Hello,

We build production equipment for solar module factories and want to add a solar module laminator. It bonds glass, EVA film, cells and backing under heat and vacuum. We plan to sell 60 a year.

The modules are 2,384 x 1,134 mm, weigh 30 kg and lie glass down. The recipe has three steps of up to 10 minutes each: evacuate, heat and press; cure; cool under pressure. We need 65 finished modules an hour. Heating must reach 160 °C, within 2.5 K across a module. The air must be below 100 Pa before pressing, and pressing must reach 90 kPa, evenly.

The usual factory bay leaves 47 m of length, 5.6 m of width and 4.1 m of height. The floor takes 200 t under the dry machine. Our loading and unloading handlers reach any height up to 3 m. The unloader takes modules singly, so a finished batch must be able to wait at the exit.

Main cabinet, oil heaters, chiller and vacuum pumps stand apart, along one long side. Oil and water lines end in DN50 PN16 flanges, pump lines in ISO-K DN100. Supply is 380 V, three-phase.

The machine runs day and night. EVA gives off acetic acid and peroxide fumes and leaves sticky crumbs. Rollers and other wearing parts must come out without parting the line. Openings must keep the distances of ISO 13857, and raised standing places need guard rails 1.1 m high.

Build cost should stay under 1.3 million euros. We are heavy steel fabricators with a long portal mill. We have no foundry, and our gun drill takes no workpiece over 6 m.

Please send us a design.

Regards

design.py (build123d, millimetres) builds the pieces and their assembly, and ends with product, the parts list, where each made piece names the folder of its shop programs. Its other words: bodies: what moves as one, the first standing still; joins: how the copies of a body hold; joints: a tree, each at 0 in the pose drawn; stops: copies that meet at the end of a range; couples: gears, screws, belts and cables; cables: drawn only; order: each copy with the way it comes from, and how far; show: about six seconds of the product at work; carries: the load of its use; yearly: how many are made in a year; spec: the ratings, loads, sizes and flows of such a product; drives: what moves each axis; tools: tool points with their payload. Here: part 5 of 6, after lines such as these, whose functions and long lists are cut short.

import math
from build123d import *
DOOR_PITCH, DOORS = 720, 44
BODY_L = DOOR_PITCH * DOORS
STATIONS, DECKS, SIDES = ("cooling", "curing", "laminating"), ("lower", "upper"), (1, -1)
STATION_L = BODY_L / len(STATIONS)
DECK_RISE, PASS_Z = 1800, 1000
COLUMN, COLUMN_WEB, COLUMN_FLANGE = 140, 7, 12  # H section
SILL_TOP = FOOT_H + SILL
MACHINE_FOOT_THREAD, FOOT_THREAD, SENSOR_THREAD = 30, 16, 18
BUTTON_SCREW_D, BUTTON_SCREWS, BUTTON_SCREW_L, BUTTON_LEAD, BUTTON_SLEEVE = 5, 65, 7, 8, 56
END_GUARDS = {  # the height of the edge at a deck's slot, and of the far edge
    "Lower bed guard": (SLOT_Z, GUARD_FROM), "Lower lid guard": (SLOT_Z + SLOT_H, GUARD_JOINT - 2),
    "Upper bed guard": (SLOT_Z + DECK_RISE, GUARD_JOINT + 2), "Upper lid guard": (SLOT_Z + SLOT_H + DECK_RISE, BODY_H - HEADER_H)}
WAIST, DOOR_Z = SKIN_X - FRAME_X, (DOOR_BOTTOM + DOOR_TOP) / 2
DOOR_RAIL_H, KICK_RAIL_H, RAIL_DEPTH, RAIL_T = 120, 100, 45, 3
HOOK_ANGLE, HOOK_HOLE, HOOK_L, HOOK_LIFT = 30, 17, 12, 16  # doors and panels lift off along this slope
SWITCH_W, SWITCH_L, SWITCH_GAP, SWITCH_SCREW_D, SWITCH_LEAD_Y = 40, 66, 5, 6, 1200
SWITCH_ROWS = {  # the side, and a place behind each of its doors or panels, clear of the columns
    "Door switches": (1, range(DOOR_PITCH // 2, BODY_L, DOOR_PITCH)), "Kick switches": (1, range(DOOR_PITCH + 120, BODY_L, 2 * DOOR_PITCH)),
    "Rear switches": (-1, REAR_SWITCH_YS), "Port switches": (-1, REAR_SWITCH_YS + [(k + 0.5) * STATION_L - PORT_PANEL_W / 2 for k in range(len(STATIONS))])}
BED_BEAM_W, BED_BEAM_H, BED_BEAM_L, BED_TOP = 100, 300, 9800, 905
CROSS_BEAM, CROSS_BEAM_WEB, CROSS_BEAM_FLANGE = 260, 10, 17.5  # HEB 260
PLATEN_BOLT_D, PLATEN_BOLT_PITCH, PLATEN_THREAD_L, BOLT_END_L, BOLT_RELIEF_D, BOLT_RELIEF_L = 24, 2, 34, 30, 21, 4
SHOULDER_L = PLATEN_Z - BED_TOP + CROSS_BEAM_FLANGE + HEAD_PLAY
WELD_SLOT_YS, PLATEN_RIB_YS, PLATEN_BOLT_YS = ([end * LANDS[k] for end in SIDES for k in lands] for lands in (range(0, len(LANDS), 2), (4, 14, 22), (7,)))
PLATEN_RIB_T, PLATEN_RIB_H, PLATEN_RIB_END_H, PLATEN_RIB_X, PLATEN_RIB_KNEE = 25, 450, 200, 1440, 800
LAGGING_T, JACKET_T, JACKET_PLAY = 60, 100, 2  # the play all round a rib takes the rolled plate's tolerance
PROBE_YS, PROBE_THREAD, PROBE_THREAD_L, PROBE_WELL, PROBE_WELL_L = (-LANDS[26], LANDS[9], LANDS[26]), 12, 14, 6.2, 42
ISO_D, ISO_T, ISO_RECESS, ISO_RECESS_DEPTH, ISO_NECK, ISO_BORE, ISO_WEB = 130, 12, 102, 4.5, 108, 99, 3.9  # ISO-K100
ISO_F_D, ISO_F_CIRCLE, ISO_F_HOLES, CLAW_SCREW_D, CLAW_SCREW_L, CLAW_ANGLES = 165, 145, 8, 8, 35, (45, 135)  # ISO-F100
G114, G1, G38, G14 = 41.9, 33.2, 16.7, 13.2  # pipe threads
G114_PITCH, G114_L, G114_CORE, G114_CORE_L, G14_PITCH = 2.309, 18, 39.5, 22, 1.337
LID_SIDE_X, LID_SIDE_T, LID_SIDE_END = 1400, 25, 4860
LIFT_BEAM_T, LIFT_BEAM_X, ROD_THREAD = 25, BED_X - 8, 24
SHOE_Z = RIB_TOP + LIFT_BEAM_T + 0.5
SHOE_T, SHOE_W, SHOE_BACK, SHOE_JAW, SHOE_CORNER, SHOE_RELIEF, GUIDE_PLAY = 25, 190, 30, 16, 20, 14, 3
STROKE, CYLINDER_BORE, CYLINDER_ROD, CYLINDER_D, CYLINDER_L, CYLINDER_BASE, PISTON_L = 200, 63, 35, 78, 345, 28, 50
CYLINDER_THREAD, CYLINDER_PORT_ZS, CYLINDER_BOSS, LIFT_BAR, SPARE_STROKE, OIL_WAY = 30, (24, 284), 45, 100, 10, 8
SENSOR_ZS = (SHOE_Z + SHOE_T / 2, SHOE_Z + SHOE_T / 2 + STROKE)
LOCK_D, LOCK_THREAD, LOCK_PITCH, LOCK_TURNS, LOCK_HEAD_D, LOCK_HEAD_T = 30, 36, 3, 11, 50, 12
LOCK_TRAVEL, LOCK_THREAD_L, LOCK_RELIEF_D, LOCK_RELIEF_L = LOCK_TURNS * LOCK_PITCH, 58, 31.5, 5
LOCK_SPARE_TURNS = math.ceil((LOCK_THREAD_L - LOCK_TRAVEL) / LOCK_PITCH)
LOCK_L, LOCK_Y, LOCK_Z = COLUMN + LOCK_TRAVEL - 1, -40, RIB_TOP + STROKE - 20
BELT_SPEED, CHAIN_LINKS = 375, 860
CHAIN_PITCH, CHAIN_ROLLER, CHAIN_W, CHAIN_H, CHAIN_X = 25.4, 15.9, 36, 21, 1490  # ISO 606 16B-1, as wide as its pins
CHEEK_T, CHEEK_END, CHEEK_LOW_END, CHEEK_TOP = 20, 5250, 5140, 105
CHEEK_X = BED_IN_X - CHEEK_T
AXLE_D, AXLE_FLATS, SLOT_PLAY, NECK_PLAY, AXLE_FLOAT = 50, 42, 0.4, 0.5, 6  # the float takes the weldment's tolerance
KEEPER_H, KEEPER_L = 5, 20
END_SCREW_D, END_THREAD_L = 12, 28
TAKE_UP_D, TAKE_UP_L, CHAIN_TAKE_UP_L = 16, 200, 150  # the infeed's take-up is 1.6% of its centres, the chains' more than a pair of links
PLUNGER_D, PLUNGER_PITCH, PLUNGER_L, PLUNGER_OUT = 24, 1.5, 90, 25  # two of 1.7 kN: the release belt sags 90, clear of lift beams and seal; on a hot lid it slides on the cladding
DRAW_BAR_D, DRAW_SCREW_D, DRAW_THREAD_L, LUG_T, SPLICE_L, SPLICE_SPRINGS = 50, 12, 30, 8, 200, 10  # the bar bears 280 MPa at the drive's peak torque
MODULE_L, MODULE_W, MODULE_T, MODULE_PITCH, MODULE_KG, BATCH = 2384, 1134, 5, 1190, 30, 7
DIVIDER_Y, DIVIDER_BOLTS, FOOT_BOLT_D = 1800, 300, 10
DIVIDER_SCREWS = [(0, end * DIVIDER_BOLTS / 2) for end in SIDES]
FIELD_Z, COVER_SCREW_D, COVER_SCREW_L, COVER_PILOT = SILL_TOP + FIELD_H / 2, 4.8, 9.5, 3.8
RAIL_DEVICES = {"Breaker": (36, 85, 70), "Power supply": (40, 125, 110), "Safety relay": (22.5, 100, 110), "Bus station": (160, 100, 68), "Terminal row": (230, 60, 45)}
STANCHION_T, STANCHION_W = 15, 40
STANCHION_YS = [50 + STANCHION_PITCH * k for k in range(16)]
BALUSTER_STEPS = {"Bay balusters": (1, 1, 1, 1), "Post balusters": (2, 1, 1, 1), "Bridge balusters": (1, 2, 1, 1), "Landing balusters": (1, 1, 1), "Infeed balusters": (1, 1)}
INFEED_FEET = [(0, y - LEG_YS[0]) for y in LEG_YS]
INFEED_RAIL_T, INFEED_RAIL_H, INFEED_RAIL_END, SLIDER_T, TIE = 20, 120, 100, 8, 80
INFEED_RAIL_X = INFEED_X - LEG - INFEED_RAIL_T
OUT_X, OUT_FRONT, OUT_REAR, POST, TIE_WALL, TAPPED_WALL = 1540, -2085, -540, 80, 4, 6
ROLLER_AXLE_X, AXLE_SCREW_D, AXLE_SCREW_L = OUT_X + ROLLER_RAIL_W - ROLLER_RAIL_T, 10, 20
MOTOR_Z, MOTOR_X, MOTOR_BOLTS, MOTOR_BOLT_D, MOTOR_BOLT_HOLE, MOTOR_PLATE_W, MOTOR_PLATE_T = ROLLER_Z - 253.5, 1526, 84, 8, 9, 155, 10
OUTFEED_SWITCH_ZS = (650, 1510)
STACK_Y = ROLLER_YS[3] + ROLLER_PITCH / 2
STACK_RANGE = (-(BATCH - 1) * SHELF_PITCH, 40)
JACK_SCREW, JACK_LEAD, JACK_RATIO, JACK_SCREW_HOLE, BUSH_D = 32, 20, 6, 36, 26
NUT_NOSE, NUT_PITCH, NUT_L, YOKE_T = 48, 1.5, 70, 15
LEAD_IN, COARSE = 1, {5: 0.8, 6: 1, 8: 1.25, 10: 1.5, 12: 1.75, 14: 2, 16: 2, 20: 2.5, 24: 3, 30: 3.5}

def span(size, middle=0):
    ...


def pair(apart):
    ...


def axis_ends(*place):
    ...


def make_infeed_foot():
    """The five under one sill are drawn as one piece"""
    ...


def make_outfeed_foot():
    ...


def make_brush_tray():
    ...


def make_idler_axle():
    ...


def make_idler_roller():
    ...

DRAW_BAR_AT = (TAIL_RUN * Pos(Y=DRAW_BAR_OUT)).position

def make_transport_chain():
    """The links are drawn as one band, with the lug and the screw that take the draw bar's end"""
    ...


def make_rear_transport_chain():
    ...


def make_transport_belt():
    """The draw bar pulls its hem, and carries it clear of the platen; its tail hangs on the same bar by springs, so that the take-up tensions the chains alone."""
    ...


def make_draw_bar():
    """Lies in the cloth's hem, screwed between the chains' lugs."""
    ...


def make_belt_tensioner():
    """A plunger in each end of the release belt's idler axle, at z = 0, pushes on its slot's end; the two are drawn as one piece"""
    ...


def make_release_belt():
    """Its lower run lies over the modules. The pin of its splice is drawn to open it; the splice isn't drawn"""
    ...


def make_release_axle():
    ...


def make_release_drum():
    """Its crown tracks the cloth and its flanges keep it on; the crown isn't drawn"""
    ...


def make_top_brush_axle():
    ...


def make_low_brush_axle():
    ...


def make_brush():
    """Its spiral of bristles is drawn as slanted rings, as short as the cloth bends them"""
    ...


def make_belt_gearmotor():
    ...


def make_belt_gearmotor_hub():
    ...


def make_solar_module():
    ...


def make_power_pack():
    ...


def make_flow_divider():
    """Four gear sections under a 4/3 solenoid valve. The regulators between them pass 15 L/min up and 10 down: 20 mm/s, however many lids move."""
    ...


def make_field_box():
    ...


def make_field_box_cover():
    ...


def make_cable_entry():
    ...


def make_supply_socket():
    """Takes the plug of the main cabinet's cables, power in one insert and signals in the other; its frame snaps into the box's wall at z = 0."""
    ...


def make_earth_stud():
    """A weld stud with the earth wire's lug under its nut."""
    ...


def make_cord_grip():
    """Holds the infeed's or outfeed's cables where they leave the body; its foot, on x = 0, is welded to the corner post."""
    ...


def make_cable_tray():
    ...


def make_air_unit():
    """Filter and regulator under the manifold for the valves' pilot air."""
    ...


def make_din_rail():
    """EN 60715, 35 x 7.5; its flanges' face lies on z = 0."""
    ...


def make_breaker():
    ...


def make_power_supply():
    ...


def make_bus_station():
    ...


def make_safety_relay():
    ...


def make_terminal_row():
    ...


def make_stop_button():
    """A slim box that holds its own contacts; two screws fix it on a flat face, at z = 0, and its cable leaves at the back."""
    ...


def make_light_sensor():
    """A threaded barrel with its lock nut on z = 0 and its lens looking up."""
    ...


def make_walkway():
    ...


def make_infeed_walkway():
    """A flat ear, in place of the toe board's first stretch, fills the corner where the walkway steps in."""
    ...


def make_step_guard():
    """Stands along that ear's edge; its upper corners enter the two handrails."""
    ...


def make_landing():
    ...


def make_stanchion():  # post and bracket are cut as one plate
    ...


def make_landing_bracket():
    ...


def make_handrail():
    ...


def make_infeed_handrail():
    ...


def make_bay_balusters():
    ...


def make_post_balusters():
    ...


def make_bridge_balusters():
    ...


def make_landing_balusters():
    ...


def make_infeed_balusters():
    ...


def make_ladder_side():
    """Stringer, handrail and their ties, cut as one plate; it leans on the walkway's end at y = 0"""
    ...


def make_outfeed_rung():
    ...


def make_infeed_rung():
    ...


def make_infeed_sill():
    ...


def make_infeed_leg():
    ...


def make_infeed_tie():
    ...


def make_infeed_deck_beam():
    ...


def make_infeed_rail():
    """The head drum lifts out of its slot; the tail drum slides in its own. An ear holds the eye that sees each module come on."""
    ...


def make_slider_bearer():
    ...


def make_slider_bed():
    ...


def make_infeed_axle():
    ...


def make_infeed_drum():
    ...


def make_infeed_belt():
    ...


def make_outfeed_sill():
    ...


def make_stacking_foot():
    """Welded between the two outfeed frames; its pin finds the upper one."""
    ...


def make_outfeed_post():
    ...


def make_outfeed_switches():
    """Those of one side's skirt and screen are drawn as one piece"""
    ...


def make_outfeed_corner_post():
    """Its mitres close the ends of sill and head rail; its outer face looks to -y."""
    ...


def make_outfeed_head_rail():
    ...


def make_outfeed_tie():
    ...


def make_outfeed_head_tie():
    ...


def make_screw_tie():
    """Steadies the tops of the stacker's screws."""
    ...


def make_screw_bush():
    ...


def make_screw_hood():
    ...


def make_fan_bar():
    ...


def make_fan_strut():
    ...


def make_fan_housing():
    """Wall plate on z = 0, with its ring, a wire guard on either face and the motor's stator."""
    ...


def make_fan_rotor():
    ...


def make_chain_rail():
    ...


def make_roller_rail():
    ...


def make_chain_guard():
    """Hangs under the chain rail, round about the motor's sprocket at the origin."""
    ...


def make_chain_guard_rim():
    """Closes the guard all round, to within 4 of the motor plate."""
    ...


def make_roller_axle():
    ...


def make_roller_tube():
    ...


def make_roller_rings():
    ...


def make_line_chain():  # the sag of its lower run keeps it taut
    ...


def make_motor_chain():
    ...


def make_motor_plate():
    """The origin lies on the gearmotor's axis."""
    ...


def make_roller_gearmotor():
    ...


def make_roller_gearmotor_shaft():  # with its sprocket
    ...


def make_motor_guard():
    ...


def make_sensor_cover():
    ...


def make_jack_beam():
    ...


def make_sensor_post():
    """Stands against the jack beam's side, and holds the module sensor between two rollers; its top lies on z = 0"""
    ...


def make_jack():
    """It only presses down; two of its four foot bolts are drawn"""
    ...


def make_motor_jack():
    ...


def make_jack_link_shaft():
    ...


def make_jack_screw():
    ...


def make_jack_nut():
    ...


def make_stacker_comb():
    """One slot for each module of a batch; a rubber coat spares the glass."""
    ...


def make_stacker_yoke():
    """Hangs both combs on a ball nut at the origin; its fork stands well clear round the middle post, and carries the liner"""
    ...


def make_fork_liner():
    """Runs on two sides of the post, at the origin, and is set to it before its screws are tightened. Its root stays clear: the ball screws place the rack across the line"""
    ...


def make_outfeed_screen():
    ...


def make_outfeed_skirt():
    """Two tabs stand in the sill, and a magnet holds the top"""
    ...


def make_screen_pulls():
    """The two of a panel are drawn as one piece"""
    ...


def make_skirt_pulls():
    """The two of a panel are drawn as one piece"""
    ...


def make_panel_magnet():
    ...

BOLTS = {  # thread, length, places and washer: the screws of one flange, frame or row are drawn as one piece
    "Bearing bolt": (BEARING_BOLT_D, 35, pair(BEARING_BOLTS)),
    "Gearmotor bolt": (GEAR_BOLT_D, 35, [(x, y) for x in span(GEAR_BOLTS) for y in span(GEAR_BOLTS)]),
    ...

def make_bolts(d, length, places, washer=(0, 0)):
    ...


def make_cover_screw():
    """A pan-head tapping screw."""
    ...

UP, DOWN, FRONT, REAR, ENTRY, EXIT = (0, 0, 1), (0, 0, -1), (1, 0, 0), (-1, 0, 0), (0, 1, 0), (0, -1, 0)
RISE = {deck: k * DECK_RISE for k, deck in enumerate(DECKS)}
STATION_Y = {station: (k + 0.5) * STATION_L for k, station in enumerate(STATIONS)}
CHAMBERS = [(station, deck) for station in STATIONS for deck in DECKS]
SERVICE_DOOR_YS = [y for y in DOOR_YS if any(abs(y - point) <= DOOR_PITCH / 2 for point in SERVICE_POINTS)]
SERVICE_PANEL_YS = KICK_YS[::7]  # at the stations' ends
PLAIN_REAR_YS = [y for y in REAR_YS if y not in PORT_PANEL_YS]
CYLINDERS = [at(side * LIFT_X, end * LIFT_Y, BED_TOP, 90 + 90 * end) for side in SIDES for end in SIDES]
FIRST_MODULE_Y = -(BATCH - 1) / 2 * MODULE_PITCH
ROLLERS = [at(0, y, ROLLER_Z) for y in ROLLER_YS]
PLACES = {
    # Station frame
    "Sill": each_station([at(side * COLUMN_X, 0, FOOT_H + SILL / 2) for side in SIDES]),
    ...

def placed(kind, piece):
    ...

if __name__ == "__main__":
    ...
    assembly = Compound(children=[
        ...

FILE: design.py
        *placed("Belt gearmotor", make_belt_gearmotor()),  # Belt gearmotor
        *placed("Belt gearmotor hub", make_belt_gearmotor_hub()),  # Belt gearmotor hub
        *placed("Gearmotor bolt", make_bolts(*BOLTS["Gearmotor bolt"])),  # Gearmotor bolt
        *placed("Idler axle", make_idler_axle()),  # Idler axle
        *placed("Idler roller", make_idler_roller()),  # Idler roller
        *placed("Transport chain", make_transport_chain()),  # Transport chain
        *placed("Rear transport chain", make_rear_transport_chain()),  # Rear transport chain
        *placed("Transport belt", make_transport_belt()),  # Transport belt
        *placed("Draw bar", make_draw_bar()),  # Draw bar
        *placed("Release motor axle", make_release_axle()),  # Release motor axle
        *placed("Release motor drum", make_release_drum()),  # Release motor drum
        *placed("Release idler axle", make_release_axle()),  # Release idler axle
        *placed("Release idler drum", make_release_drum()),  # Release idler drum
        *placed("Release belt", make_release_belt()),  # Release belt
        *placed("Top brush axle", make_top_brush_axle()),  # Top brush axle
        *placed("Top brush", make_brush()),  # Top brush
        *placed("Low brush axle", make_low_brush_axle()),  # Low brush axle
        *placed("Low brush", make_brush()),  # Low brush
        *placed("Brush tray", make_brush_tray()),  # Brush tray
        *placed("Chain take-up", make_bolts(*BOLTS["Chain take-up"])),  # Chain take-up
        *placed("Belt tensioner", make_belt_tensioner()),  # Belt tensioner
        *placed("Take-up screw", make_bolts(*BOLTS["Take-up screw"])),  # Take-up screw
        *placed("Solar module", make_solar_module()),  # Solar module
        *placed("Power pack", make_power_pack()),  # Power pack
        *placed("Pack bolt", make_bolts(*BOLTS["Pack bolt"])),  # Pack bolt
        *placed("Flow divider", make_flow_divider()),  # Flow divider
        *placed("Field box", make_field_box()),  # Field box
        *placed("Field box cover", make_field_box_cover()),  # Field box cover
        *placed("Cover screw", make_cover_screw()),  # Cover screw
        *placed("Cable entry", make_cable_entry()),  # Cable entry
        *placed("Supply socket", make_supply_socket()),  # Supply socket
        *placed("Earth stud", make_earth_stud()),  # Earth stud
        *placed("Cable tray", make_cable_tray()),  # Cable tray
        *placed("Cord grip", make_cord_grip()),  # Cord grip
        *placed("Air unit", make_air_unit()),  # Air unit
        *placed("DIN rail", make_din_rail()),  # DIN rail
        *placed("Breaker", make_breaker()),  # Breaker
        *placed("Power supply", make_power_supply()),  # Power supply
        *placed("Safety relay", make_safety_relay()),  # Safety relay
        *placed("Bus station", make_bus_station()),  # Bus station
        *placed("Terminal row", make_terminal_row()),  # Terminal row
        *placed("Stop button", make_stop_button()),  # Stop button
        *placed("Stanchion", make_stanchion()),  # Stanchion
        *placed("Walkway", make_walkway()),  # Walkway
        *placed("Infeed walkway", make_infeed_walkway()),  # Infeed walkway
        *placed("Step guard", make_step_guard()),  # Step guard
        *placed("Bay balusters", make_bay_balusters()),  # Bay balusters
        *placed("Post balusters", make_post_balusters()),  # Post balusters
        *placed("Bridge balusters", make_bridge_balusters()),  # Bridge balusters
        *placed("Handrail", make_handrail()),  # Handrail
        *placed("Landing bracket", make_landing_bracket()),  # Landing bracket
        *placed("Landing", make_landing()),  # Landing
        *placed("Landing balusters", make_landing_balusters()),  # Landing balusters
        *placed("Infeed balusters", make_infeed_balusters()),  # Infeed balusters
        *placed("Infeed handrail", make_infeed_handrail()),  # Infeed handrail
        *placed("Ladder side", make_ladder_side()),  # Ladder side
        *placed("Outfeed rung", make_outfeed_rung()),  # Outfeed rung
        *placed("Infeed rung", make_infeed_rung()),  # Infeed rung
        *placed("Infeed sill", make_infeed_sill()),  # Infeed sill
        *placed("Infeed foot", make_infeed_foot()),  # Infeed foot
        *placed("Infeed leg", make_infeed_leg()),  # Infeed leg
        *placed("Infeed tie", make_infeed_tie()),  # Infeed tie
        *placed("Infeed deck beam", make_infeed_deck_beam()),  # Infeed deck beam
        *placed("Infeed rail", make_infeed_rail()),  # Infeed rail
        *placed("Slider bearer", make_slider_bearer()),  # Slider bearer
        *placed("Slider bed", make_slider_bed()),  # Slider bed
        *placed("Infeed motor axle", make_infeed_axle()),  # Infeed motor axle
        *placed("Infeed motor drum", make_infeed_drum()),  # Infeed motor drum
        *placed("Infeed idler axle", make_infeed_axle()),  # Infeed idler axle
        *placed("Infeed idler drum", make_infeed_drum()),  # Infeed idler drum
        *placed("Infeed belt", make_infeed_belt()),  # Infeed belt
        *placed("Outfeed sill", make_outfeed_sill()),  # Outfeed sill
        *placed("Outfeed foot", make_outfeed_foot()),  # Outfeed foot
        *placed("Stacking foot", make_stacking_foot()),  # Stacking foot
        *placed("Outfeed post", make_outfeed_post()),  # Outfeed post
        *placed("Outfeed switches", make_outfeed_switches()),  # Outfeed switches
        *placed("Outfeed corner post", make_outfeed_corner_post()),  # Outfeed corner post
        *placed("Outfeed head rail", make_outfeed_head_rail()),  # Outfeed head rail
        *placed("Outfeed tie", make_outfeed_tie()),  # Outfeed tie
        *placed("Outfeed head tie", make_outfeed_head_tie()),  # Outfeed head tie
        *placed("Screw tie", make_screw_tie()),  # Screw tie
        *placed("Module sensor", make_light_sensor()),  # Module sensor
        *placed("Sensor post", make_sensor_post()),  # Sensor post
        *placed("Screw bush", make_screw_bush()),  # Screw bush
        *placed("Screw hood", make_screw_hood()),  # Screw hood
        *placed("Fan bar", make_fan_bar()),  # Fan bar
        *placed("Fan strut", make_fan_strut()),  # Fan strut
        *placed("Fan housing", make_fan_housing()),  # Fan housing
        *placed("Fan rotor", make_fan_rotor()),  # Fan rotor
        *placed("Fan screw", make_bolts(*BOLTS["Fan screw"])),  # Fan screw
        *placed("Chain rail", make_chain_rail()),  # Chain rail
        *placed("Roller rail", make_roller_rail()),  # Roller rail
        *placed("Rail bolt", make_bolts(*BOLTS["Rail bolt"])),  # Rail bolt
        *placed("Chain guard", make_chain_guard()),  # Chain guard
        *placed("Chain guard rim", make_chain_guard_rim()),  # Chain guard rim
        *placed("Axle screw", make_bolts(*BOLTS["Axle screw"])),  # Axle screw
        *placed("Roller axle", make_roller_axle()),  # Roller axle
        *placed("Roller tube", make_roller_tube()),  # Roller tube
        *placed("Roller rings", make_roller_rings()),  # Roller rings
        *placed("Line chain", make_line_chain()),  # Line chain
        *placed("Motor chain", make_motor_chain()),  # Motor chain
        *placed("Motor plate", make_motor_plate()),  # Motor plate
        *placed("Roller gearmotor", make_roller_gearmotor()),  # Roller gearmotor
        *placed("Roller gearmotor shaft", make_roller_gearmotor_shaft()),  # Roller gearmotor shaft
        *placed("Motor bolt", make_bolts(*BOLTS["Motor bolt"])),  # Motor bolt
        *placed("Motor guard", make_motor_guard()),  # Motor guard
        *placed("Sensor cover", make_sensor_cover()),  # Sensor cover
        *placed("Jack beam", make_jack_beam()),  # Jack beam
        *placed("Jack", make_jack()),  # Jack
        *placed("Motor jack", make_motor_jack()),  # Motor jack
        *placed("Jack bolt", make_bolts(*BOLTS["Jack bolt"])),  # Jack bolt
        *placed("Jack link shaft", make_jack_link_shaft()),  # Jack link shaft
        *placed("Jack screw", make_jack_screw()),  # Jack screw
        *placed("Jack nut", make_jack_nut()),  # Jack nut
        *placed("Stacker comb", make_stacker_comb()),  # Stacker comb
        *placed("Stacker yoke", make_stacker_yoke()),  # Stacker yoke
        *placed("Fork liner", make_fork_liner()),  # Fork liner
        *placed("Liner screw", make_bolts(*BOLTS["Liner screw"])),  # Liner screw
        *placed("Outfeed screen", make_outfeed_screen()),  # Outfeed screen
        *placed("Outfeed skirt", make_outfeed_skirt()),  # Outfeed skirt
        *placed("Screen pulls", make_screen_pulls()),  # Screen pulls
        *placed("Skirt pulls", make_skirt_pulls()),  # Skirt pulls
        *placed("Panel magnet", make_panel_magnet()),  # Panel magnet
    ])


# ======== What each piece is
WHITE, YELLOW, BLUE, BLACK, GREY, SLATE, GREEN = (f"#{colour} paint" for colour in ("f4f4f2", "e8d22e", "1f4fa8", "17181a", "b4b7ba", "55575a", "2f5a36"))
S235, S355, DC01 = "mild steel S235", "structural steel S355", "steel DC01"


def made(material, finish, *kinds, **words):
    return {kind: {"folder": kind.lower().replace(" ", "_"), "material": material, "finish": finish} | words for kind in kinds}


def bought(name, material, finish, grams, **words):
    return {"bought": name, "material": material, "finish": finish, "grams": grams} | words


def stud(d, pitch, start, end):
    """An outside thread along z."""
    return studs(d, pitch, start, end, [(0, 0)])


def studs(d, pitch, start, end, places):
    return [{"male": True, "d": d, "pitch": pitch, "from": [x, y, start], "to": [x, y, end]} for x, y in places]


def screw_set(d, length, places, washer=(0, 0)):
    washer_d, seat = washer
    grams = round(len(places) * 0.00785 * (d * d * (0.66 * length + 1.3 * d) + 0.7 * washer_d ** 2 * seat))
    name = f"set of {len(places)} hexagon head screws M{d} x {length}, 8.8, with locking patch" + f" and washers of {washer_d}" * bool(seat)
    return bought(name, "steel", "zinc steel", grams, threads=studs(d, COARSE[d], 0, seat - length, places))


def switch_set(places, wall, grams):
    return bought(f"chain of {len(places)} inductive safety interlock switches, two channels, 24 V 0.4 W each, with M6 screws", "PA6", "black plastic", grams,
                  threads=studs(SWITCH_SCREW_D, COARSE[SWITCH_SCREW_D], 0, -wall - 2, places))


def transport_chain(side):
    start, end = (list(DRAW_BAR_AT - (side * (CHAIN_W / 2 + x), 0, 0)) for x in (LUG_T, DRAW_THREAD_L + 5))
    return bought(f"lube-free roller chain 16B-1 for 230 C, {CHAIN_LINKS} pitches, with one attachment link and its screw M12", "steel", "grey steel", 60000,
                  threads=[{"male": True, "d": DRAW_SCREW_D, "pitch": COARSE[DRAW_SCREW_D], "from": start, "to": end}])


def tapped(d, pitch, x, y, z):
    start, end = axis_ends(x, y, z)
    return {"male": False, "d": d, "pitch": pitch, "from": list(start), "to": list(end)}


def flange_threads(bolts, d):
    return [tapped(d, COARSE[d], (0, -1.5 * d), y, z) for y in span(bolts) for z in span(bolts)]


def take_up_threads(apart, d=TAKE_UP_D, pitch=COARSE[TAKE_UP_D]):
    return [tapped(d, pitch, x, span(-AXLE_FLATS), 0) for x in span(apart)]


CYLINDER = "hydraulic cylinder 63 x 35 x 210, 160 bar, FKM seals, with counterbalance valve 95 bar, pilot ratio 3:1, and PTFE-faced thrust collar"
SMALL_VALVE = "vacuum angle valve G1 1/4, body for 180 C, air operated, pilot 24 V 2 W"
TRANSMITTER = "vacuum transmitter 0.1 to 1000 mbar, G1/4, 24 V 1 W"
FLANGE_BEARING = "two-bolt flange ball bearing for a shaft of 40, bolts at 144, hot grease"
BELT_MOTOR = "worm gear motor 090, 30:1, 380 V 2.2 kW, hollow shaft 35, with encoder"
IDLER = "conveyor roller 153.4 x 2920 on ball bearings, with two sprockets 16B-1 of 19 teeth"
RELEASE_MOTOR = "drum motor 400 x 2770, 380 V 1.5 kW, 0.375 m/s, crowned, flanged and silicone lagged"
RELEASE_IDLER = "idler drum 400 x 2770 on ball bearings, crowned and flanged"
INFEED_MOTOR, INFEED_IDLER = "drum motor 164 x 2740, 380 V 1.1 kW, 0.375 m/s, with encoder", "idler drum 164 x 2740 on ball bearings"
BRUSH = "brush roller 215 x 2700 with drum motor, 380 V 120 W, 120 rpm"
FAN = "axial plate fan 350, external rotor motor 230 V 140 W, with guards on both faces"
ROLLER = "conveyor roller 50 x 3130 on ball bearings, axle 20 tapped M10 at both ends, double sprocket 08B-1, polyurethane rings"
ROLLER_DRIVE = "worm gear motor 050, 15:1, 380 V 0.37 kW, with sprocket 08B-1 of 14 teeth"
JACKS = "ball screw jack set 32 x 20, 6:1, two jacks with link shaft, brake motor 380 V 1.5 kW, absolute encoder and geared limit switches"
PANEL_KINDS = "Door, Rear door, Lower kick panel, Upper kick panel, Lower rear panel, Upper rear panel, Lower port panel, Field panel"

PIECES = {
    **made(S235, WHITE, "Sill"),
    **made(S235, WHITE, "Column", threads=[tapped(LOCK_THREAD, LOCK_PITCH, (COLUMN / 2, COLUMN / 2 - COLUMN_FLANGE), LOCK_Y, LOCK_Z - SILL_TOP + rise) for rise in RISE.values()]),
    **made(S235, WHITE, "Deck beam", "Roof beam", "Roof tie", "Front corner post", "Rear corner post"),
    **made(DC01, WHITE, "End header", "Port bulkhead", *PANEL_KINDS.split(", ")),
    **made(S235, BLUE, "Waist rail"),
    **made(S235, BLACK, "Door pull rail", "Kick pull rail"),
    **made(S235, SLATE, *END_GUARDS),
    **made(S235, WHITE, "Bed beam", "Drive cheek", "Tail cheek", "Return rail"),
    **made(S355, "steel", "Hot platen", "Cold platen", folder="platen",
           threads=[tapped(PLATEN_BOLT_D, PLATEN_BOLT_PITCH, 0, y, (0, PLATEN_THREAD_L)) for y in PLATEN_BOLT_YS]),
    **made(S235, "steel", "Platen backing", "Platen rib", "Supply pipe", "Return pipe", "Oil flange", "Vacuum drop", "Vacuum flange", "Cross pipe", "Lid pipe",
           "Clamp side bar", "Clamp end bar"),
    **made(S355, "steel", "Lid plate", "Lid manifold", "Drive shaft", "Drive tube", "Drive sprocket", "Draw bar"),
    **made(S355, WHITE, "Cross beam", "Lid rib", "Lid side", "Rear lid side", "Lift beam", "Lid port block"),
    **made("bronze CuAl10", "bronze", "Guide shoe"),
    **made("alloy steel 42CrMo4", "blackened steel", "Lock screw", threads=stud(LOCK_THREAD, LOCK_PITCH, -LOCK_RELIEF_L, -LOCK_THREAD_L)),
    **made("alloy steel 42CrMo4", "blackened steel", "Platen bolt", threads=stud(PLATEN_BOLT_D, PLATEN_BOLT_PITCH, -SHOULDER_L - BOLT_RELIEF_L, -SHOULDER_L - BOLT_END_L)),
    **made("silicone", "grey rubber", "Diaphragm"),
    **made(DC01, GREY, "Field box", "Field box cover", "Brush tray"),
    **made(S235, GREY, "Cable tray"),
    **made(S235, YELLOW, "Stanchion", "Walkway", "Infeed walkway", "Step guard", "Handrail", "Landing bracket", "Landing", "Infeed handrail", "Ladder side",
           "Outfeed rung", "Infeed rung", *BALUSTER_STEPS),
    **made(S235, WHITE, "Infeed sill", "Infeed leg", "Infeed tie", "Infeed deck beam", "Infeed rail", "Slider bearer", "Slider bed", "Outfeed sill", "Outfeed post", "Outfeed corner post",
           "Outfeed head rail", "Outfeed tie", "Outfeed head tie", "Screw tie", "Fan bar", "Fan strut", "Chain rail", "Roller rail", "Motor plate", "Jack beam", "Stacker yoke",
           "Sensor post", "Outlet frame"),
    **made("acetal (POM)", "white plastic", "Fork liner"),
    **made(S235, "#f4f4f2 rubber", "Stacker comb"),
    **made(DC01, WHITE, "Screw hood", "Chain guard", "Chain guard rim", "Sensor cover", "Outfeed screen", "Outfeed skirt"),
    **made(DC01, YELLOW, "Motor guard"),
    **made(S235, BLACK, "Stacking foot"),
    "Machine foot": bought("solid steel levelling foot M30, base 120, 140 kN, with lock nut and load plate", "steel", BLACK, 5300, threads=stud(MACHINE_FOOT_THREAD, 3.5, 0, 60)),
    "Infeed foot": bought("five levelling feet M16, base 80, 70 high", "steel", BLACK, 8000, threads=studs(FOOT_THREAD, 2, 0, 40, INFEED_FEET)),
    "Outfeed foot": bought("levelling foot M16, base 80, 100 high", "steel", BLACK, 2300, threads=stud(FOOT_THREAD, 2, 0, 40)),
    "Guard panes": bought("twelve clear polycarbonate panes 4 thick, cut to size", "PC", "clear", 39000),
    "Platen insulation": bought("four calcium silicate pads 2800 x 300 x 30, load bearing", "calcium silicate", "#d8d2c2 paint", 93000),
    "Platen lagging": bought("mineral wool slabs 60 and 100, foil faced", "mineral wool", "aluminium", 250000),
    "Lid insulation": bought("mineral wool slabs 60, clad in aluminium sheet", "mineral wool", "aluminium", 240000),
    "Temperature probe": bought("three Pt100 probes 6 x 40, M12 x 1, double element", "stainless steel", "stainless steel", 114,
                                threads=studs(PROBE_THREAD, 1, 0, 10, [(0, y) for y in PROBE_YS])),
    "Main vacuum valve": bought("vacuum angle valve ISO-K100, air operated, pilot 24 V 2 W, with bypass port", "stainless steel 304", "stainless steel", 9500),
    "Centering ring": bought("centering ring ISO100 with FKM O-ring", "stainless steel 304", "stainless steel", 110),
    "Claw clamps": bought("two single claw clamps for ISO-K100, with screws M8 x 35", "steel", "zinc steel", 130,
                          threads=studs(CLAW_SCREW_D, COARSE[CLAW_SCREW_D], 0, ISO_T, [list(Vector(ISO_F_CIRCLE / 2, 0).rotate(Axis.Z, angle))[:2] for angle in CLAW_ANGLES])),
    "Lid vacuum valve": bought(SMALL_VALVE, "stainless steel 316", "stainless steel", 2300, threads=stud(G114, G114_PITCH, 0, -14)),
    "Chamber air valve": bought(SMALL_VALVE + ", with silencer", "stainless steel 316", "stainless steel", 2500, threads=stud(G114, G114_PITCH, 0, -14)),
    "Lid air valve": bought("proportional vacuum control valve G1 1/4, air operated, positioner 24 V 2 W, 4 to 20 mA, with silencer", "stainless steel 316", "stainless steel", 2700,
                            threads=stud(G114, G114_PITCH, 0, -14)),
    "Lid gauge": bought(TRANSMITTER, "stainless steel 316", "stainless steel", 250, threads=stud(G14, G14_PITCH, 0, -12)),
    "Vacuum gauge": bought(TRANSMITTER + ", on an angled cooling tube 10 x 1 for 200 C", "stainless steel 316", "stainless steel", 350, threads=stud(G14, G14_PITCH, 0, -12)),
    "Lid seal": bought("round silicone cord 10, 40 Shore A, joined to a ring 2850 x 8950", "silicone", "#b5482f rubber", 2200),
    "Chamber seal": bought("round silicone cord 16, 40 Shore A, joined to a ring 2850 x 8950", "silicone", "#b5482f rubber", 5500),
    "Cylinder barrel": bought(CYLINDER, "steel", BLACK, 7000, threads=stud(CYLINDER_THREAD, 2, 0, -16)),
    "Cylinder rod": bought(CYLINDER, "steel", "chrome", 3900, threads=stud(ROD_THREAD, 3, SHOE_Z - BED_TOP, SHOE_Z - BED_TOP + SHOE_T + 3)),
    "Lid sensor": bought("two inductive sensors M18 x 1, range 8 mm on all metals, 24 V 0.3 W", "brass", "nickel", 120,
                         threads=studs(SENSOR_THREAD, 1, 0, 1 - COLUMN_FLANGE, [(0, z) for z in SENSOR_ZS])),
    "Entry eye": bought("laser distance sensor M18 x 1, 10 to 500 mm, 24 V 1 W", "brass", "nickel", 70, threads=stud(SENSOR_THREAD, 1, 0, 1 - CHEEK_T)),
    **{kind: switch_set([(side * y, 0) for y in ys], RAIL_T, 150 * len(ys) + 1200) for kind, (side, ys) in SWITCH_ROWS.items()},
    "Outfeed switches": switch_set([(0, z) for z in OUTFEED_SWITCH_ZS], TAPPED_WALL, 180),
    "Bearing housing": bought(FLANGE_BEARING, "cast iron", GREY, 1320),
    "Bearing insert": bought(FLANGE_BEARING, "bearing steel 100Cr6", "bright steel", 280),
    "Belt gearmotor": bought(BELT_MOTOR, "aluminium", BLACK, 36000),
    "Belt gearmotor hub": bought(BELT_MOTOR, "steel", "steel", 1150),
    "Drive key": bought("parallel key DIN6885 A 10 x 8 x 90, steel C45", "steel C45", "bright steel", 55),
    "Shaft end screw": bought("hollow shaft fixing screw M12 x 30 with captive end disc 47", "steel", "zinc steel", 120, threads=stud(END_SCREW_D, 1.75, 0, -24)),
    "Idler axle": bought(IDLER, "steel", "steel", 47000, threads=take_up_threads(2 * CHEEK_X + CHEEK_T)),
    "Idler roller": bought(IDLER, "steel", "zinc steel", 82000),
    "Transport chain": transport_chain(1),
    "Rear transport chain": transport_chain(-1),
    "Transport belt": bought("transport belt 2700 x 21640, PTFE-coated glass fabric 0.25, with hem, tail batten and elastic splice", "fabric", "#46474a fabric", 34000),
    "Release belt": bought("release belt 2740 x 20180, PTFE-coated glass fabric 0.25, with pinned spiral splice", "fabric", "#46474a fabric", 28000),
    "Belt tensioner": bought("two threaded nitrogen plungers M24 x 1.5, 1.7 kN, stroke 50, for 120 C", "steel", "blackened steel", 600,
                             threads=studs(PLUNGER_D, PLUNGER_PITCH, PLUNGER_L - AXLE_FLATS / 2, -AXLE_FLATS / 2, pair(2 * LID_SIDE_X + LID_SIDE_T))),
    "Release motor axle": bought(RELEASE_MOTOR, "steel", "steel", 44000),
    "Release motor drum": bought(RELEASE_MOTOR, "steel", "grey steel", 270000),
    "Release idler axle": bought(RELEASE_IDLER, "steel", "steel", 44000, threads=take_up_threads(2 * LID_SIDE_X + LID_SIDE_T, PLUNGER_D, PLUNGER_PITCH)),
    "Release idler drum": bought(RELEASE_IDLER, "steel", "grey steel", 245000),
    **dict.fromkeys(("Top brush axle", "Low brush axle"), bought(BRUSH, "steel", "steel", 18000)),
    **dict.fromkeys(("Top brush", "Low brush"), bought(BRUSH, "PA6", "#d9d9d4 plastic", 22000)),
    "Solar module": bought("glass solar module 2384 x 1134", "glass", "#16213c plastic", 1000 * MODULE_KG, prop=True),
    "Power pack": bought("hydraulic power pack 380 V 7.5 kW, 100 bar, 45 L/min", "steel", GREY, 120000),
    "Flow divider": bought("gear flow divider, four sections, with pressure-compensated flow regulators 15 and 10 L/min, 4/3 solenoid valve 24 V 30 W and two screws M10 x 20",
                           "cast iron", BLACK, 15500, threads=studs(FOOT_BOLT_D, COARSE[FOOT_BOLT_D], 0, -10, DIVIDER_SCREWS)),
    "Cable entry": bought("cable entry plate, 72 ways, snap-in", "TPE", "black plastic", 350),
    "Supply socket": bought("heavy-duty connector, two inserts: 46 poles 500 V 16 A and 64 signal poles, with earth, in a snap-in panel frame", "PC", "grey plastic", 560),
    "Earth stud": bought("earth stud M6 x 20, weld-on, with lug and nut", "steel", "steel", 12),
    "Cord grip": bought("rubber-lined cord grip for a row of cables, weld-on", "steel", "steel", 120),
    "Air unit": bought("filter regulator 6 bar, with gauge, 24-way manifold and foot stud M10", "aluminium", "aluminium", 1000, threads=stud(FOOT_BOLT_D, 1.5, 0, -12)),
    "DIN rail": bought("DIN rail 35 x 7.5 x 540", "steel", "zinc steel", 190),
    "Breaker": bought("circuit breaker, two poles, 6 A", "PA6", "light grey plastic", 350),
    "Power supply": bought("power supply 230 V to 24 V, 240 W", "aluminium", "aluminium", 650),
    "Safety relay": bought("configurable safety relay 24 V 4 W, 20 two-channel inputs", "PA6", "yellow plastic", 200),
    "Bus station": bought("fieldbus station 24 V 10 W, 32 digital and 16 analogue channels", "PC", "light grey plastic", 700),
    "Terminal row": bought("row of two-level terminal blocks, 24 of 4 mm2 and 20 of 1.5 mm2, with earth and screen terminals", "PA6", "grey plastic", 430),
    "Stop button": bought("emergency stop button in a surface box 84 x 40 x 52, two NC contacts, 24 V, with cable and two screws M5", "PA6", "red plastic", 110,
                          threads=studs(BUTTON_SCREW_D, COARSE[BUTTON_SCREW_D], 0, -BUTTON_SCREW_L, pair(BUTTON_SCREWS))),
    "Module sensor": bought("photoelectric sensor M18 x 1 with background suppression, set to 125 mm, 24 V 1 W", "brass", "nickel", 60, threads=stud(SENSOR_THREAD, 1, 0, -15)),
    "Infeed motor axle": bought(INFEED_MOTOR, "steel", "steel", 43000),
    "Infeed motor drum": bought(INFEED_MOTOR, "steel", "grey steel", 87000),
    "Infeed idler axle": bought(INFEED_IDLER, "steel", "steel", 43000, threads=take_up_threads(2 * INFEED_RAIL_X + INFEED_RAIL_T)),
    "Infeed idler drum": bought(INFEED_IDLER, "steel", "grey steel", 75000),
    "Infeed belt": bought("conveyor belt 2700 x 17270, PVC-coated fabric", "fabric", "#5f7578 fabric", 55000),
    "Screw bush": bought("flanged sintered bush 20 x 26 x 15", "sintered bronze", "bronze", 28),
    "Fan housing": bought(FAN, "steel", WHITE, 4200),
    "Fan rotor": bought(FAN, "steel", BLACK, 1900),
    "Roller axle": bought(ROLLER, "steel", "steel", 7900,
                          threads=[tapped(AXLE_SCREW_D, COARSE[AXLE_SCREW_D], (end * ROLLER_AXLE_X, end * (ROLLER_AXLE_X - AXLE_SCREW_L)), 0, 0) for end in SIDES]),
    "Roller tube": bought(ROLLER, "steel", "grey steel", 11500),
    "Roller rings": bought(ROLLER, "cast polyurethane", "#2a55b0 plastic", 880),
    "Line chain": bought("roller chain 08B-1, 296 pitches", "steel", "grey steel", 2600),
    "Motor chain": bought("roller chain 08B-1, 54 pitches", "steel", "grey steel", 480),
    "Roller gearmotor": bought(ROLLER_DRIVE, "aluminium", BLACK, 10000, threads=flange_threads(MOTOR_BOLTS, MOTOR_BOLT_D)),
    "Roller gearmotor shaft": bought(ROLLER_DRIVE, "steel", "steel", 1100),
    "Jack": bought(JACKS, "cast iron", GREEN, 9000),
    "Motor jack": bought(JACKS, "cast iron", GREEN, 24000),
    "Jack link shaft": bought(JACKS, "steel", "zinc steel", 8000),
    "Jack screw": bought(JACKS, "steel", "bright steel", 8500),
    "Jack nut": bought(JACKS, "steel", "bright steel", 1200, threads=stud(NUT_NOSE, NUT_PITCH, 0, YOKE_T)),
    **dict.fromkeys(("Screen pulls", "Skirt pulls"), bought("two recessed pulls 110 x 36, snap-in", "ABS", "black plastic", 40)),
    "Panel magnet": bought("ferrite block magnet 120 x 40 in a steel pot, 200 N", "ferrite magnet", "zinc steel", 650),
    **{kind: screw_set(*screws) for kind, screws in BOLTS.items()},
    "Cover screw": {"bought": f"TAPPING {COVER_SCREW_D}x{COVER_SCREW_L}"},
}

# ======== Joins
KEY = {f"{kind}-{n}": key for kind, places in PLACES.items() for n, key in enumerate(places, 1)}
SPOT = {f"{kind}-{n}": place.position for kind, places in PLACES.items() for n, place in enumerate(places.values(), 1)}


def copies(kinds, *key):
    """Names of the copies of some kinds, parted by commas, in one station, chamber or deck."""
    return [f"{kind}-{n}" for kind in kinds.split(", ") for n, own in enumerate(PLACES[kind], 1) if own[:len(key)] == key]


def one(kind, *key):
    [name] = copies(kind, *key)
    return name


def beside(side, names):
    return [name for name in names if side * SPOT[name].X > 0]


def nearest(kinds, name, count):
    """Leaves out what belongs to the other deck."""
    others = [other for other in copies(kinds) if not set(DECKS) <= {*KEY[name], *KEY[other]}]
    return sorted(others, key=lambda other: (SPOT[other] - SPOT[name]).length)[:count]


def joined(how, names, kinds, count=1):
    """Joins each copy to the nearest ones of another kind."""
    return [[name, other, how] for name in (copies(names) if isinstance(names, str) else names) for other in nearest(kinds, name, count)]


def end_to_end(kind):
    rows = [beside(side, copies(kind)) for side in SIDES]
    return [[before, after, "weld"] for row in rows for before, after in zip(row, row[1:])]


BODY_STANCHIONS, INFEED_STANCHIONS = ([name for name in copies("Stanchion") if (SPOT[name].Y > BODY_L) == beyond] for beyond in (False, True))
EXIT_BALUSTERS, BODY_BALUSTERS, INFEED_BALUSTERS = ([name for name in copies(", ".join(BALUSTER_STEPS)) if SPOT[name].Y // BODY_L == reach] for reach in (-1, 0, 1))
LOW_TIES, HIGH_TIES = ([name for name in copies("Infeed tie") if (SPOT[name].Z > PASS_Z) == high] for high in (False, True))
RAILS, CORNER_POSTS = "Waist rail, Door pull rail, Kick pull rail", "Front corner post, Rear corner post"
OUTFEED_POSTS = "Outfeed post, Outfeed corner post"
TOP_TRAYS = [name for name in copies("Brush tray") if not KEY[name][-1]]
SERVICE_PANELS = ([name for name in copies("Door") if SPOT[name].Y in SERVICE_DOOR_YS]
                  + [name for name in copies("Lower kick panel, Upper kick panel") if SPOT[name].Y in SERVICE_PANEL_YS]
                  + [name for name in copies("Rear door") if SPOT[name].Y in PLAIN_REAR_YS])  # before the rear lock screws
LID_SIDES = "Lid side, Rear lid side"

WELDS = [  # MAG fillets; TIG on pipes and on what holds vacuum; spots on the DIN rails
    # Station frame
    ("Column", "Sill"), ("Column", "Deck beam"), ("Column", "Roof beam"), ("Roof tie", "Roof beam", 2), (RAILS, "Column", 3), ("Bed beam, Cable tray", "Column", 3),
    (CORNER_POSTS, "Sill"), (CORNER_POSTS, "Deck beam"), (CORNER_POSTS, "Roof beam"), (CORNER_POSTS, "End header"), ("Cord grip", "Rear corner post"),
    ("Cross beam", "Bed beam", 2), ("Drive cheek, Tail cheek, Return rail, Lid port block", "Bed beam"), ("Field box, Port bulkhead", "Sill"), ("Port bulkhead", "Column"),
    (copies("DIN rail") + copies("Earth stud")[::2], "Field box"), (copies("Earth stud")[1::2], "Field box cover"),
    # Chamber
    ("Hot platen, Cold platen, Platen rib, Supply pipe, Return pipe, Vacuum drop, Cross pipe", "Platen backing"), ("Vacuum flange, Cross pipe", "Vacuum drop"),
    (copies("Oil flange")[::2], "Supply pipe"), (copies("Oil flange")[1::2], "Return pipe"),
    ("Lid rib, Lid manifold, " + LID_SIDES, "Lid plate"), ("Lid rib, Lid manifold, Lift beam", LID_SIDES, 2), ("Lift beam", "Lid rib"), ("Lid pipe", "Rear lid side"),
    ("Clamp end bar", "Clamp side bar", 2), ("Drive sprocket", "Drive shaft"), ("Drive sprocket", "Drive tube"),
    # Walkways and ladders
    (BODY_STANCHIONS, "Deck beam"), (INFEED_STANCHIONS, "Infeed deck beam"), (BODY_STANCHIONS + BODY_BALUSTERS + copies("Landing, Infeed walkway"), "Walkway"),
    (BODY_STANCHIONS + BODY_BALUSTERS + EXIT_BALUSTERS, "Handrail"), (INFEED_STANCHIONS + INFEED_BALUSTERS, "Infeed handrail"), (INFEED_STANCHIONS + INFEED_BALUSTERS, "Infeed walkway"),
    ("Step guard", "Infeed walkway"), ("Step guard", "Infeed handrail"), ("Step guard, Landing bracket", "Handrail"),
    (EXIT_BALUSTERS, "Landing"), ("Landing bracket", "Landing"), ("Landing bracket", "Outfeed sill"), ("Landing bracket", "Outfeed head rail"),
    ("Ladder side", "Landing, Walkway, Infeed walkway"), ("Outfeed rung, Infeed rung", "Ladder side", 2),
    # Infeed
    ("Infeed leg", "Infeed sill"), (LOW_TIES, "Infeed sill", 2), (HIGH_TIES, "Infeed leg", 2), (beside(1, copies("Infeed leg")), "Infeed deck beam"),
    ("Infeed leg", "Infeed rail", 2), ("Slider bearer", "Infeed rail", 2), ("Slider bearer", "Slider bed"),
    # Outfeed
    (OUTFEED_POSTS, "Outfeed sill"), (OUTFEED_POSTS, "Outfeed head rail"),
    ("Motor plate, Stacking foot", "Outfeed sill"), ("Screw hood, Stacking foot", "Outfeed head rail"), ("Motor plate", "Outfeed corner post"),
    (copies("Outfeed tie")[::2] + copies("Jack beam"), "Outfeed sill", 2), ("Outfeed tie, Outfeed head tie, Fan bar", "Outfeed corner post", 2),
    ("Outfeed head tie, Screw tie", "Outfeed head rail", 2), ("Screw hood", "Screw tie"), ("Fan strut", "Fan bar"), ("Fan strut", "Outfeed head tie"),
    ("Roller rail", OUTFEED_POSTS, 3), ("Chain guard, Chain guard rim", "Chain rail"), ("Chain guard rim", "Chain guard"), ("Sensor post", "Jack beam"),
    ("Sensor cover, Motor guard", "Outfeed tie"), ("Stacker comb", "Stacker yoke", 2),
]
SNAPS = [("Cable entry, Supply socket", "Field box"), (", ".join(RAIL_DEVICES), "DIN rail")]
HOOKS = [join for name in copies(PANEL_KINDS) if name not in SERVICE_PANELS
         for join in joined("linked", [name], "Kick pull rail" if "panel" in name else "Door pull rail")]
OUTFEED_PANELS = [(panel, copies("Screen pulls, Skirt pulls", deck)[k], one("Panel magnet", deck, k))
                  for deck in DECKS for k, panel in enumerate(copies("Outfeed screen, Outfeed skirt", deck))]
JOINS = [
    *(join for weld in WELDS for join in joined("weld", *weld)),
    *(join for kind in ("Sill", "Deck beam", "Roof beam", "Walkway", "Handrail") for join in end_to_end(kind)),  # on site
    *(join for snap in SNAPS for join in joined("snap", *snap)),
    *HOOKS,  # every door and panel hangs by two hooks and lifts off; only those opened for routine service have joints
    *joined("glue", "Platen lagging", "Platen backing"),  # silicate adhesive; its weld pins aren't drawn
    *joined("glue", "Chamber seal", "Clamp side bar", 2),  # silicone adhesive keeps it in when the lid is up
    *joined("press", "Screw bush", "Screw tie"),
    *([pulls, panel, "snap"] for panel, pulls, _ in OUTFEED_PANELS),
    *joined("glue", ", ".join(END_GUARDS), "Guard panes"),  # MS polymer
    *([frame, one(f"{deck.title()} lid guard", 0), "weld"] for deck, frame in zip(DECKS, copies("Outlet frame"))),
    *([magnet, panel, "glue"] for panel, _, magnet in OUTFEED_PANELS), *joined("magnet", "Panel magnet", "Outfeed post"),
    *joined("rests", copies("Lid insulation, Top brush axle") + TOP_TRAYS, LID_SIDES, 2), *joined("rests", "Lift beam", "Cylinder rod", 2),
    *joined("rests", "Platen insulation", "Cross beam", 4), *joined("rests", "Platen backing", "Platen insulation"),
]


# ======== What moves
BODIES, JOINTS, STOPS, COUPLES, DRIVES, TOOLS = {"frame": []}, [], [], [], [], []
LID_SPEED, STACKER_SPEED, STACKER_FORCE = 20, 78, 8000
LIFT_FORCE = round(len(CYLINDERS) * math.pi / 4 * CYLINDER_BORE ** 2 * LIFT_BAR / 10, -3)
MOTORS = {"belt": (335, 280), "release belt": (680, 107), "brush": (8, 720), "infeed belt": (200, 262), "rollers": (30, 540), "fan": (0.9, 8400)}  # N m, degrees a second
UNHOOK, PANEL_LIFT = 26, 400
DISCHARGE = STATION_Y["cooling"] + FIRST_MODULE_Y - STACK_Y


def joint(name, kind, names, axis, on="frame", **words):
    """A body with its joint, both of one name; the axis runs through the first copy's origin."""
    BODIES[name] = names
    JOINTS.append({"name": name, "type": kind, "on": on, "moves": name, "at": list(SPOT[names[0]]), "axis": axis} | words)
    return name


def rotor(name, names, stator, motor, on="frame", axis=FRONT):
    torque, speed = MOTORS[motor]
    DRIVES.append({"joint": name, "by": [stator, names[0]], "rated": torque, "peak": 2 * torque, "speed": speed, "brake": False})
    return joint(name, "hinge", names, axis, on)


def idler(name, names, drive, wheel, belt, on="frame"):
    COUPLES.append({"follows": name, "drive": drive, "between": [names[0], wheel], "belt": belt})
    return joint(name, "hinge", names, FRONT, on)


def stops(name, travel, *between):
    STOPS.extend({"joint": name, "at": end, "between": between} for end in travel)


def chamber_axes(*chamber):
    """Belts, chains and draw bar run round and the diaphragm bulges, but each is listed with the body that carries it"""
    name = "{1} {0} ".format(*chamber)
    barrel, ram = copies("Cylinder barrel, Cylinder rod", *chamber, 0)
    carried = copies("Lid plate, Lid rib, Lid manifold, Lid pipe, Lid side, Rear lid side, Lift beam, Lid insulation, Lid seal, Diaphragm, Clamp side bar, "
                     "Clamp end bar, Chamber seal, Clamp screw, Cylinder rod, Guide shoe, Release motor axle, Release idler axle, Release belt, "
                     "Belt tensioner, Top brush axle", *chamber)
    lid = joint(name + "lid", "slide", carried + copies("Brush tray", *chamber, 0), UP, range=[0, STROKE])
    stops(lid, [0], *copies("Clamp side bar, Hot platen, Cold platen", *chamber, 0))
    stops(lid, [STROKE], ram, barrel)
    DRIVES.append({"joint": lid, "by": [barrel, ram], "rated": LIFT_FORCE, "peak": LIFT_FORCE, "speed": LID_SPEED, "brake": True})  # the counterbalance valves hold it
    for k, screw in enumerate(copies("Lock screw", *chamber), 1):
        lock = joint(f"{name}lock {k}", "screw", [screw], REAR if SPOT[screw].X > 0 else FRONT, pitch=LOCK_PITCH, range=[-360 * LOCK_SPARE_TURNS, 360 * LOCK_TURNS], comes_out=True)
        stops(lock, [360 * LOCK_TURNS], screw, *nearest("Column", screw, 1))
    belt = rotor(name + "belt", copies("Belt gearmotor hub, Drive shaft, Drive key, Shaft end screw, Drive tube, Drive sprocket, Bearing insert", *chamber),
                 one("Belt gearmotor", *chamber), "belt")
    for k, roller in enumerate(copies("Idler roller", *chamber), 1):
        idler(f"{name}idler {k}", [roller], belt, *copies("Drive sprocket, Transport chain", *chamber, 0))
    release = rotor(name + "release belt", copies("Release motor drum", *chamber), one("Release motor axle", *chamber), "release belt", lid)
    idler(name + "release idler", copies("Release idler drum", *chamber), release, *copies("Release motor drum, Release belt", *chamber), lid)
    for kind, carrier in (("Top brush", lid), ("Low brush", "frame")):
        for brush in copies(kind, *chamber):
            rotor(name + kind.lower(), [brush], one(kind + " axle", *chamber), "brush", carrier)


def deck_axes(deck):
    infeed = rotor(f"{deck} infeed belt", copies("Infeed motor drum", deck), one("Infeed motor axle", deck), "infeed belt")
    idler(f"{deck} infeed idler", copies("Infeed idler drum", deck), infeed, *copies("Infeed motor drum, Infeed belt", deck))
    motor = rotor(f"{deck} rollers", copies("Roller gearmotor shaft", deck), one("Roller gearmotor", deck), "rollers")
    first = idler(f"{deck} roller 1", copies("Roller tube, Roller rings", deck, 0), motor, *copies("Roller gearmotor shaft, Motor chain", deck))
    for k in range(1, len(ROLLERS)):
        idler(f"{deck} roller {k + 1}", copies("Roller tube, Roller rings", deck, k), first, *copies("Roller tube, Line chain", deck, 0))
    for k, housing in enumerate(copies("Fan housing", deck)):
        rotor(f"{deck} fan {k + 1}", copies("Fan rotor", deck, k), housing, "fan", axis=ENTRY)
    stacker = joint(f"{deck} stacker", "slide", copies("Jack nut, Stacker yoke, Stacker comb, Fork liner, Liner screw", deck), UP, range=STACK_RANGE)
    stops(stacker, STACK_RANGE, *copies("Jack nut, Jack screw", deck, 0))
    DRIVES.append({"joint": stacker, "by": copies("Motor jack, Jack screw", deck, 0), "rated": STACKER_FORCE, "peak": 2 * STACKER_FORCE, "speed": STACKER_SPEED, "brake": True})
    TOOLS.append({"on": one("Stacker comb", deck, 0), "at": [0, STACK_Y, PASS_Z + RISE[deck]], "payload_kg": BATCH * MODULE_KG})
    for k in range(len(SIDES)):
        screw = joint(f"{deck} jack screw {k + 1}", "hinge", copies("Jack screw", deck, k), DOWN)
        COUPLES.append({"follows": screw, "drive": stacker, "ratio": 360 / JACK_LEAD, "between": copies("Jack screw, Jack nut", deck, k), "unit": True})
    link = joint(f"{deck} jack link", "hinge", copies("Jack link shaft", deck), FRONT)
    COUPLES.append({"follows": link, "drive": f"{deck} jack screw 1", "ratio": JACK_RATIO, "between": copies("Jack link shaft, Jack screw", deck, 0), "unit": True})
    # The tray under the low brush is lifted over its keepers, then drawn out level
    joint(f"{deck} brush tray", "slide", copies("Brush tray", "laminating", deck, 1), UP, range=[0, KEEPER_H + 1], loose=True)
    joint(f"{deck} module", "slide", copies("Solar module", "cooling", deck), EXIT, range=[0, DISCHARGE], loose=True, after={f"{deck} cooling lid": STROKE})


def unhooked(side, travel=1):
    slope = math.radians(HOOK_ANGLE)
    return side * travel * math.cos(slope), 0, travel * math.sin(slope)


def panel_axis(panel):
    """A kick panel, a rear door, or a door under a walkway's bracket is unhooked, then carried off level."""
    spot = SPOT[panel]
    under_bracket = spot.Z == DOOR_Z and any(abs(spot.Y - y) < DOOR_PITCH / 2 + STANCHION_T for y in STANCHION_YS)
    travel = PANEL_LIFT if panel.startswith("Door") and not under_bracket else UNHOOK
    return joint(panel.lower().replace("-", " "), "slide", [panel], unhooked(math.copysign(1, spot.X)), range=[0, travel], loose=True), travel


for chamber in CHAMBERS:
    chamber_axes(*chamber)
for deck in DECKS:
    deck_axes(deck)
LIFT_OFF = dict(panel_axis(panel) for panel in SERVICE_PANELS)


def running(seconds, *words):
    """How far the drives with one of these words in their names turn at their own speeds."""
    return {drive["joint"]: drive["speed"] * seconds for drive in DRIVES if set(words) & set(drive["joint"].split())}


def lids(height):
    return {f"{deck} {station} lid": height for station, deck in CHAMBERS}


def both(name, value):
    return {f"{deck} {name}": value for deck in DECKS}


SHOW = [
    {"move": LIFT_OFF, "seconds": 0.6},
    {"move": dict.fromkeys(LIFT_OFF, 0) | both("stacker", STACK_RANGE[0]), "seconds": 0.8},
    {"move": lids(STROKE), "seconds": 1},
    {"move": running(DISCHARGE / BELT_SPEED, "belt", "brush", "rollers") | both("module", DISCHARGE), "seconds": 2.4, "steady": True},
    {"move": lids(0) | running(0.3, "fan"), "seconds": 1.2},
]


# ======== Order of assembly
def put(names, way=UP, travel=100):
    return [{"put": names, "from": way, "travel": travel}] if names else []


def singly(names, way=UP, travel=100):
    return [step for name in names for step in put([name], way, travel)]


def led(names, *path):
    return [{"put": names, "path": path}] if names else []


def wound(names):
    """Belts are drawn round their rollers and spliced there; chains are closed with a connecting link."""
    return [{"put": [name], "in_place": "wound"} for name in names]


def group(name, steps, *path):
    """Built aside, then brought in along the path."""
    return [{"group": name, "steps": steps}, *led(["@" + name], *path)]


def from_sides(names, travel=100):
    return put(beside(1, names), FRONT, travel) + put(beside(-1, names), REAR, travel)


def into_slots(names, end, along=400, *before):
    """An axle goes in over the step at the open end of its slots."""
    return led(names, (0, end * AXLE_D, 0), (0, 0, KEEPER_H + 1), (0, end * along, 0), *before)


def bed_steps(*chamber):
    front, rear = copies("Bed beam", *chamber)
    return [*put([front]), *put(copies("Cross beam", *chamber), REAR), *put([rear], REAR),
            *put(copies("Drive cheek", *chamber), EXIT, 400), *put(copies("Tail cheek", *chamber), ENTRY, 400), *put(copies("Return rail", *chamber), DOWN),
            *put(copies("Lid port block", *chamber), DOWN)]


def frame_steps(station):
    """One weldment, painted before the chambers go in."""
    def side_frame(label, side):
        sill, columns, deck_beam, roof_beam = (beside(side, copies(kind, station)) for kind in ("Sill", "Column", "Deck beam", "Roof beam"))
        return group(f"{station} {label} frame", put(sill) + put(columns) + put(deck_beam, (side, 0, 0)) + put(roof_beam), (side * 400, 0, 0))

    return [*side_frame("rear", -1), *put(copies("Cable tray", station), FRONT),
            *(step for deck in DECKS for step in group(f"{deck} {station} bed", bed_steps(station, deck), (400, 0, 0))),
            *side_frame("front", 1), *put(copies("Roof tie", station)), *from_sides(copies(RAILS, station)),
            *group(f"{station} field box", put(copies("Field box", station)) + put(copies("DIN rail, Earth stud", station, 0), REAR, 200), (-400, 0, 0)),
            *put(copies("Port bulkhead", station), REAR)]


def platen_steps(*chamber):
    """The platen is skated in from the station's end; its pipes are welded on from below."""
    name = "{1} {0} ".format(*chamber)

    def own(kinds):
        return copies(kinds, *chamber)

    def skated(clear):
        return (0, 0, clear), (0, STATION_L, 0)

    between_decks = [(0, 0, -DECK_RISE / 2), (0, STATION_L, 0)] * DECKS.index(chamber[1])
    platen = put(own("Hot platen, Cold platen")) + put(own("Platen backing"), DOWN) + put(own("Platen rib"), DOWN) + put(own("Platen lagging"), DOWN, 500)
    return [*led(own("Platen insulation"), *skated(20)), *group(name + "platen", platen, *skated(PLATEN_RIB_H + JACKET_T + 20)),
            *(step for end, bolt in zip(SIDES, own("Platen bolt")) for step in led([bolt], (0, 0, -120), (0, -end * 150, 0), (0, 0, -CROSS_BEAM))),
            *(step for pipe in own("Return pipe, Supply pipe") for step in led([pipe], (0, 0, -50), (25, 0, 0), (0, 0, -40), (75, 0, 0), (0, 0, -200), *between_decks)),
            *led(own("Oil flange"), (-100, 0, 0), (0, 0, 100), (-300, 0, 0)),
            *group(name + "vacuum line", put(own("Vacuum drop")) + put(own("Vacuum flange"), DOWN) + put(own("Cross pipe"), FRONT), (0, 0, -340), *between_decks),
            *put(own("Temperature probe"), DOWN, 400)]
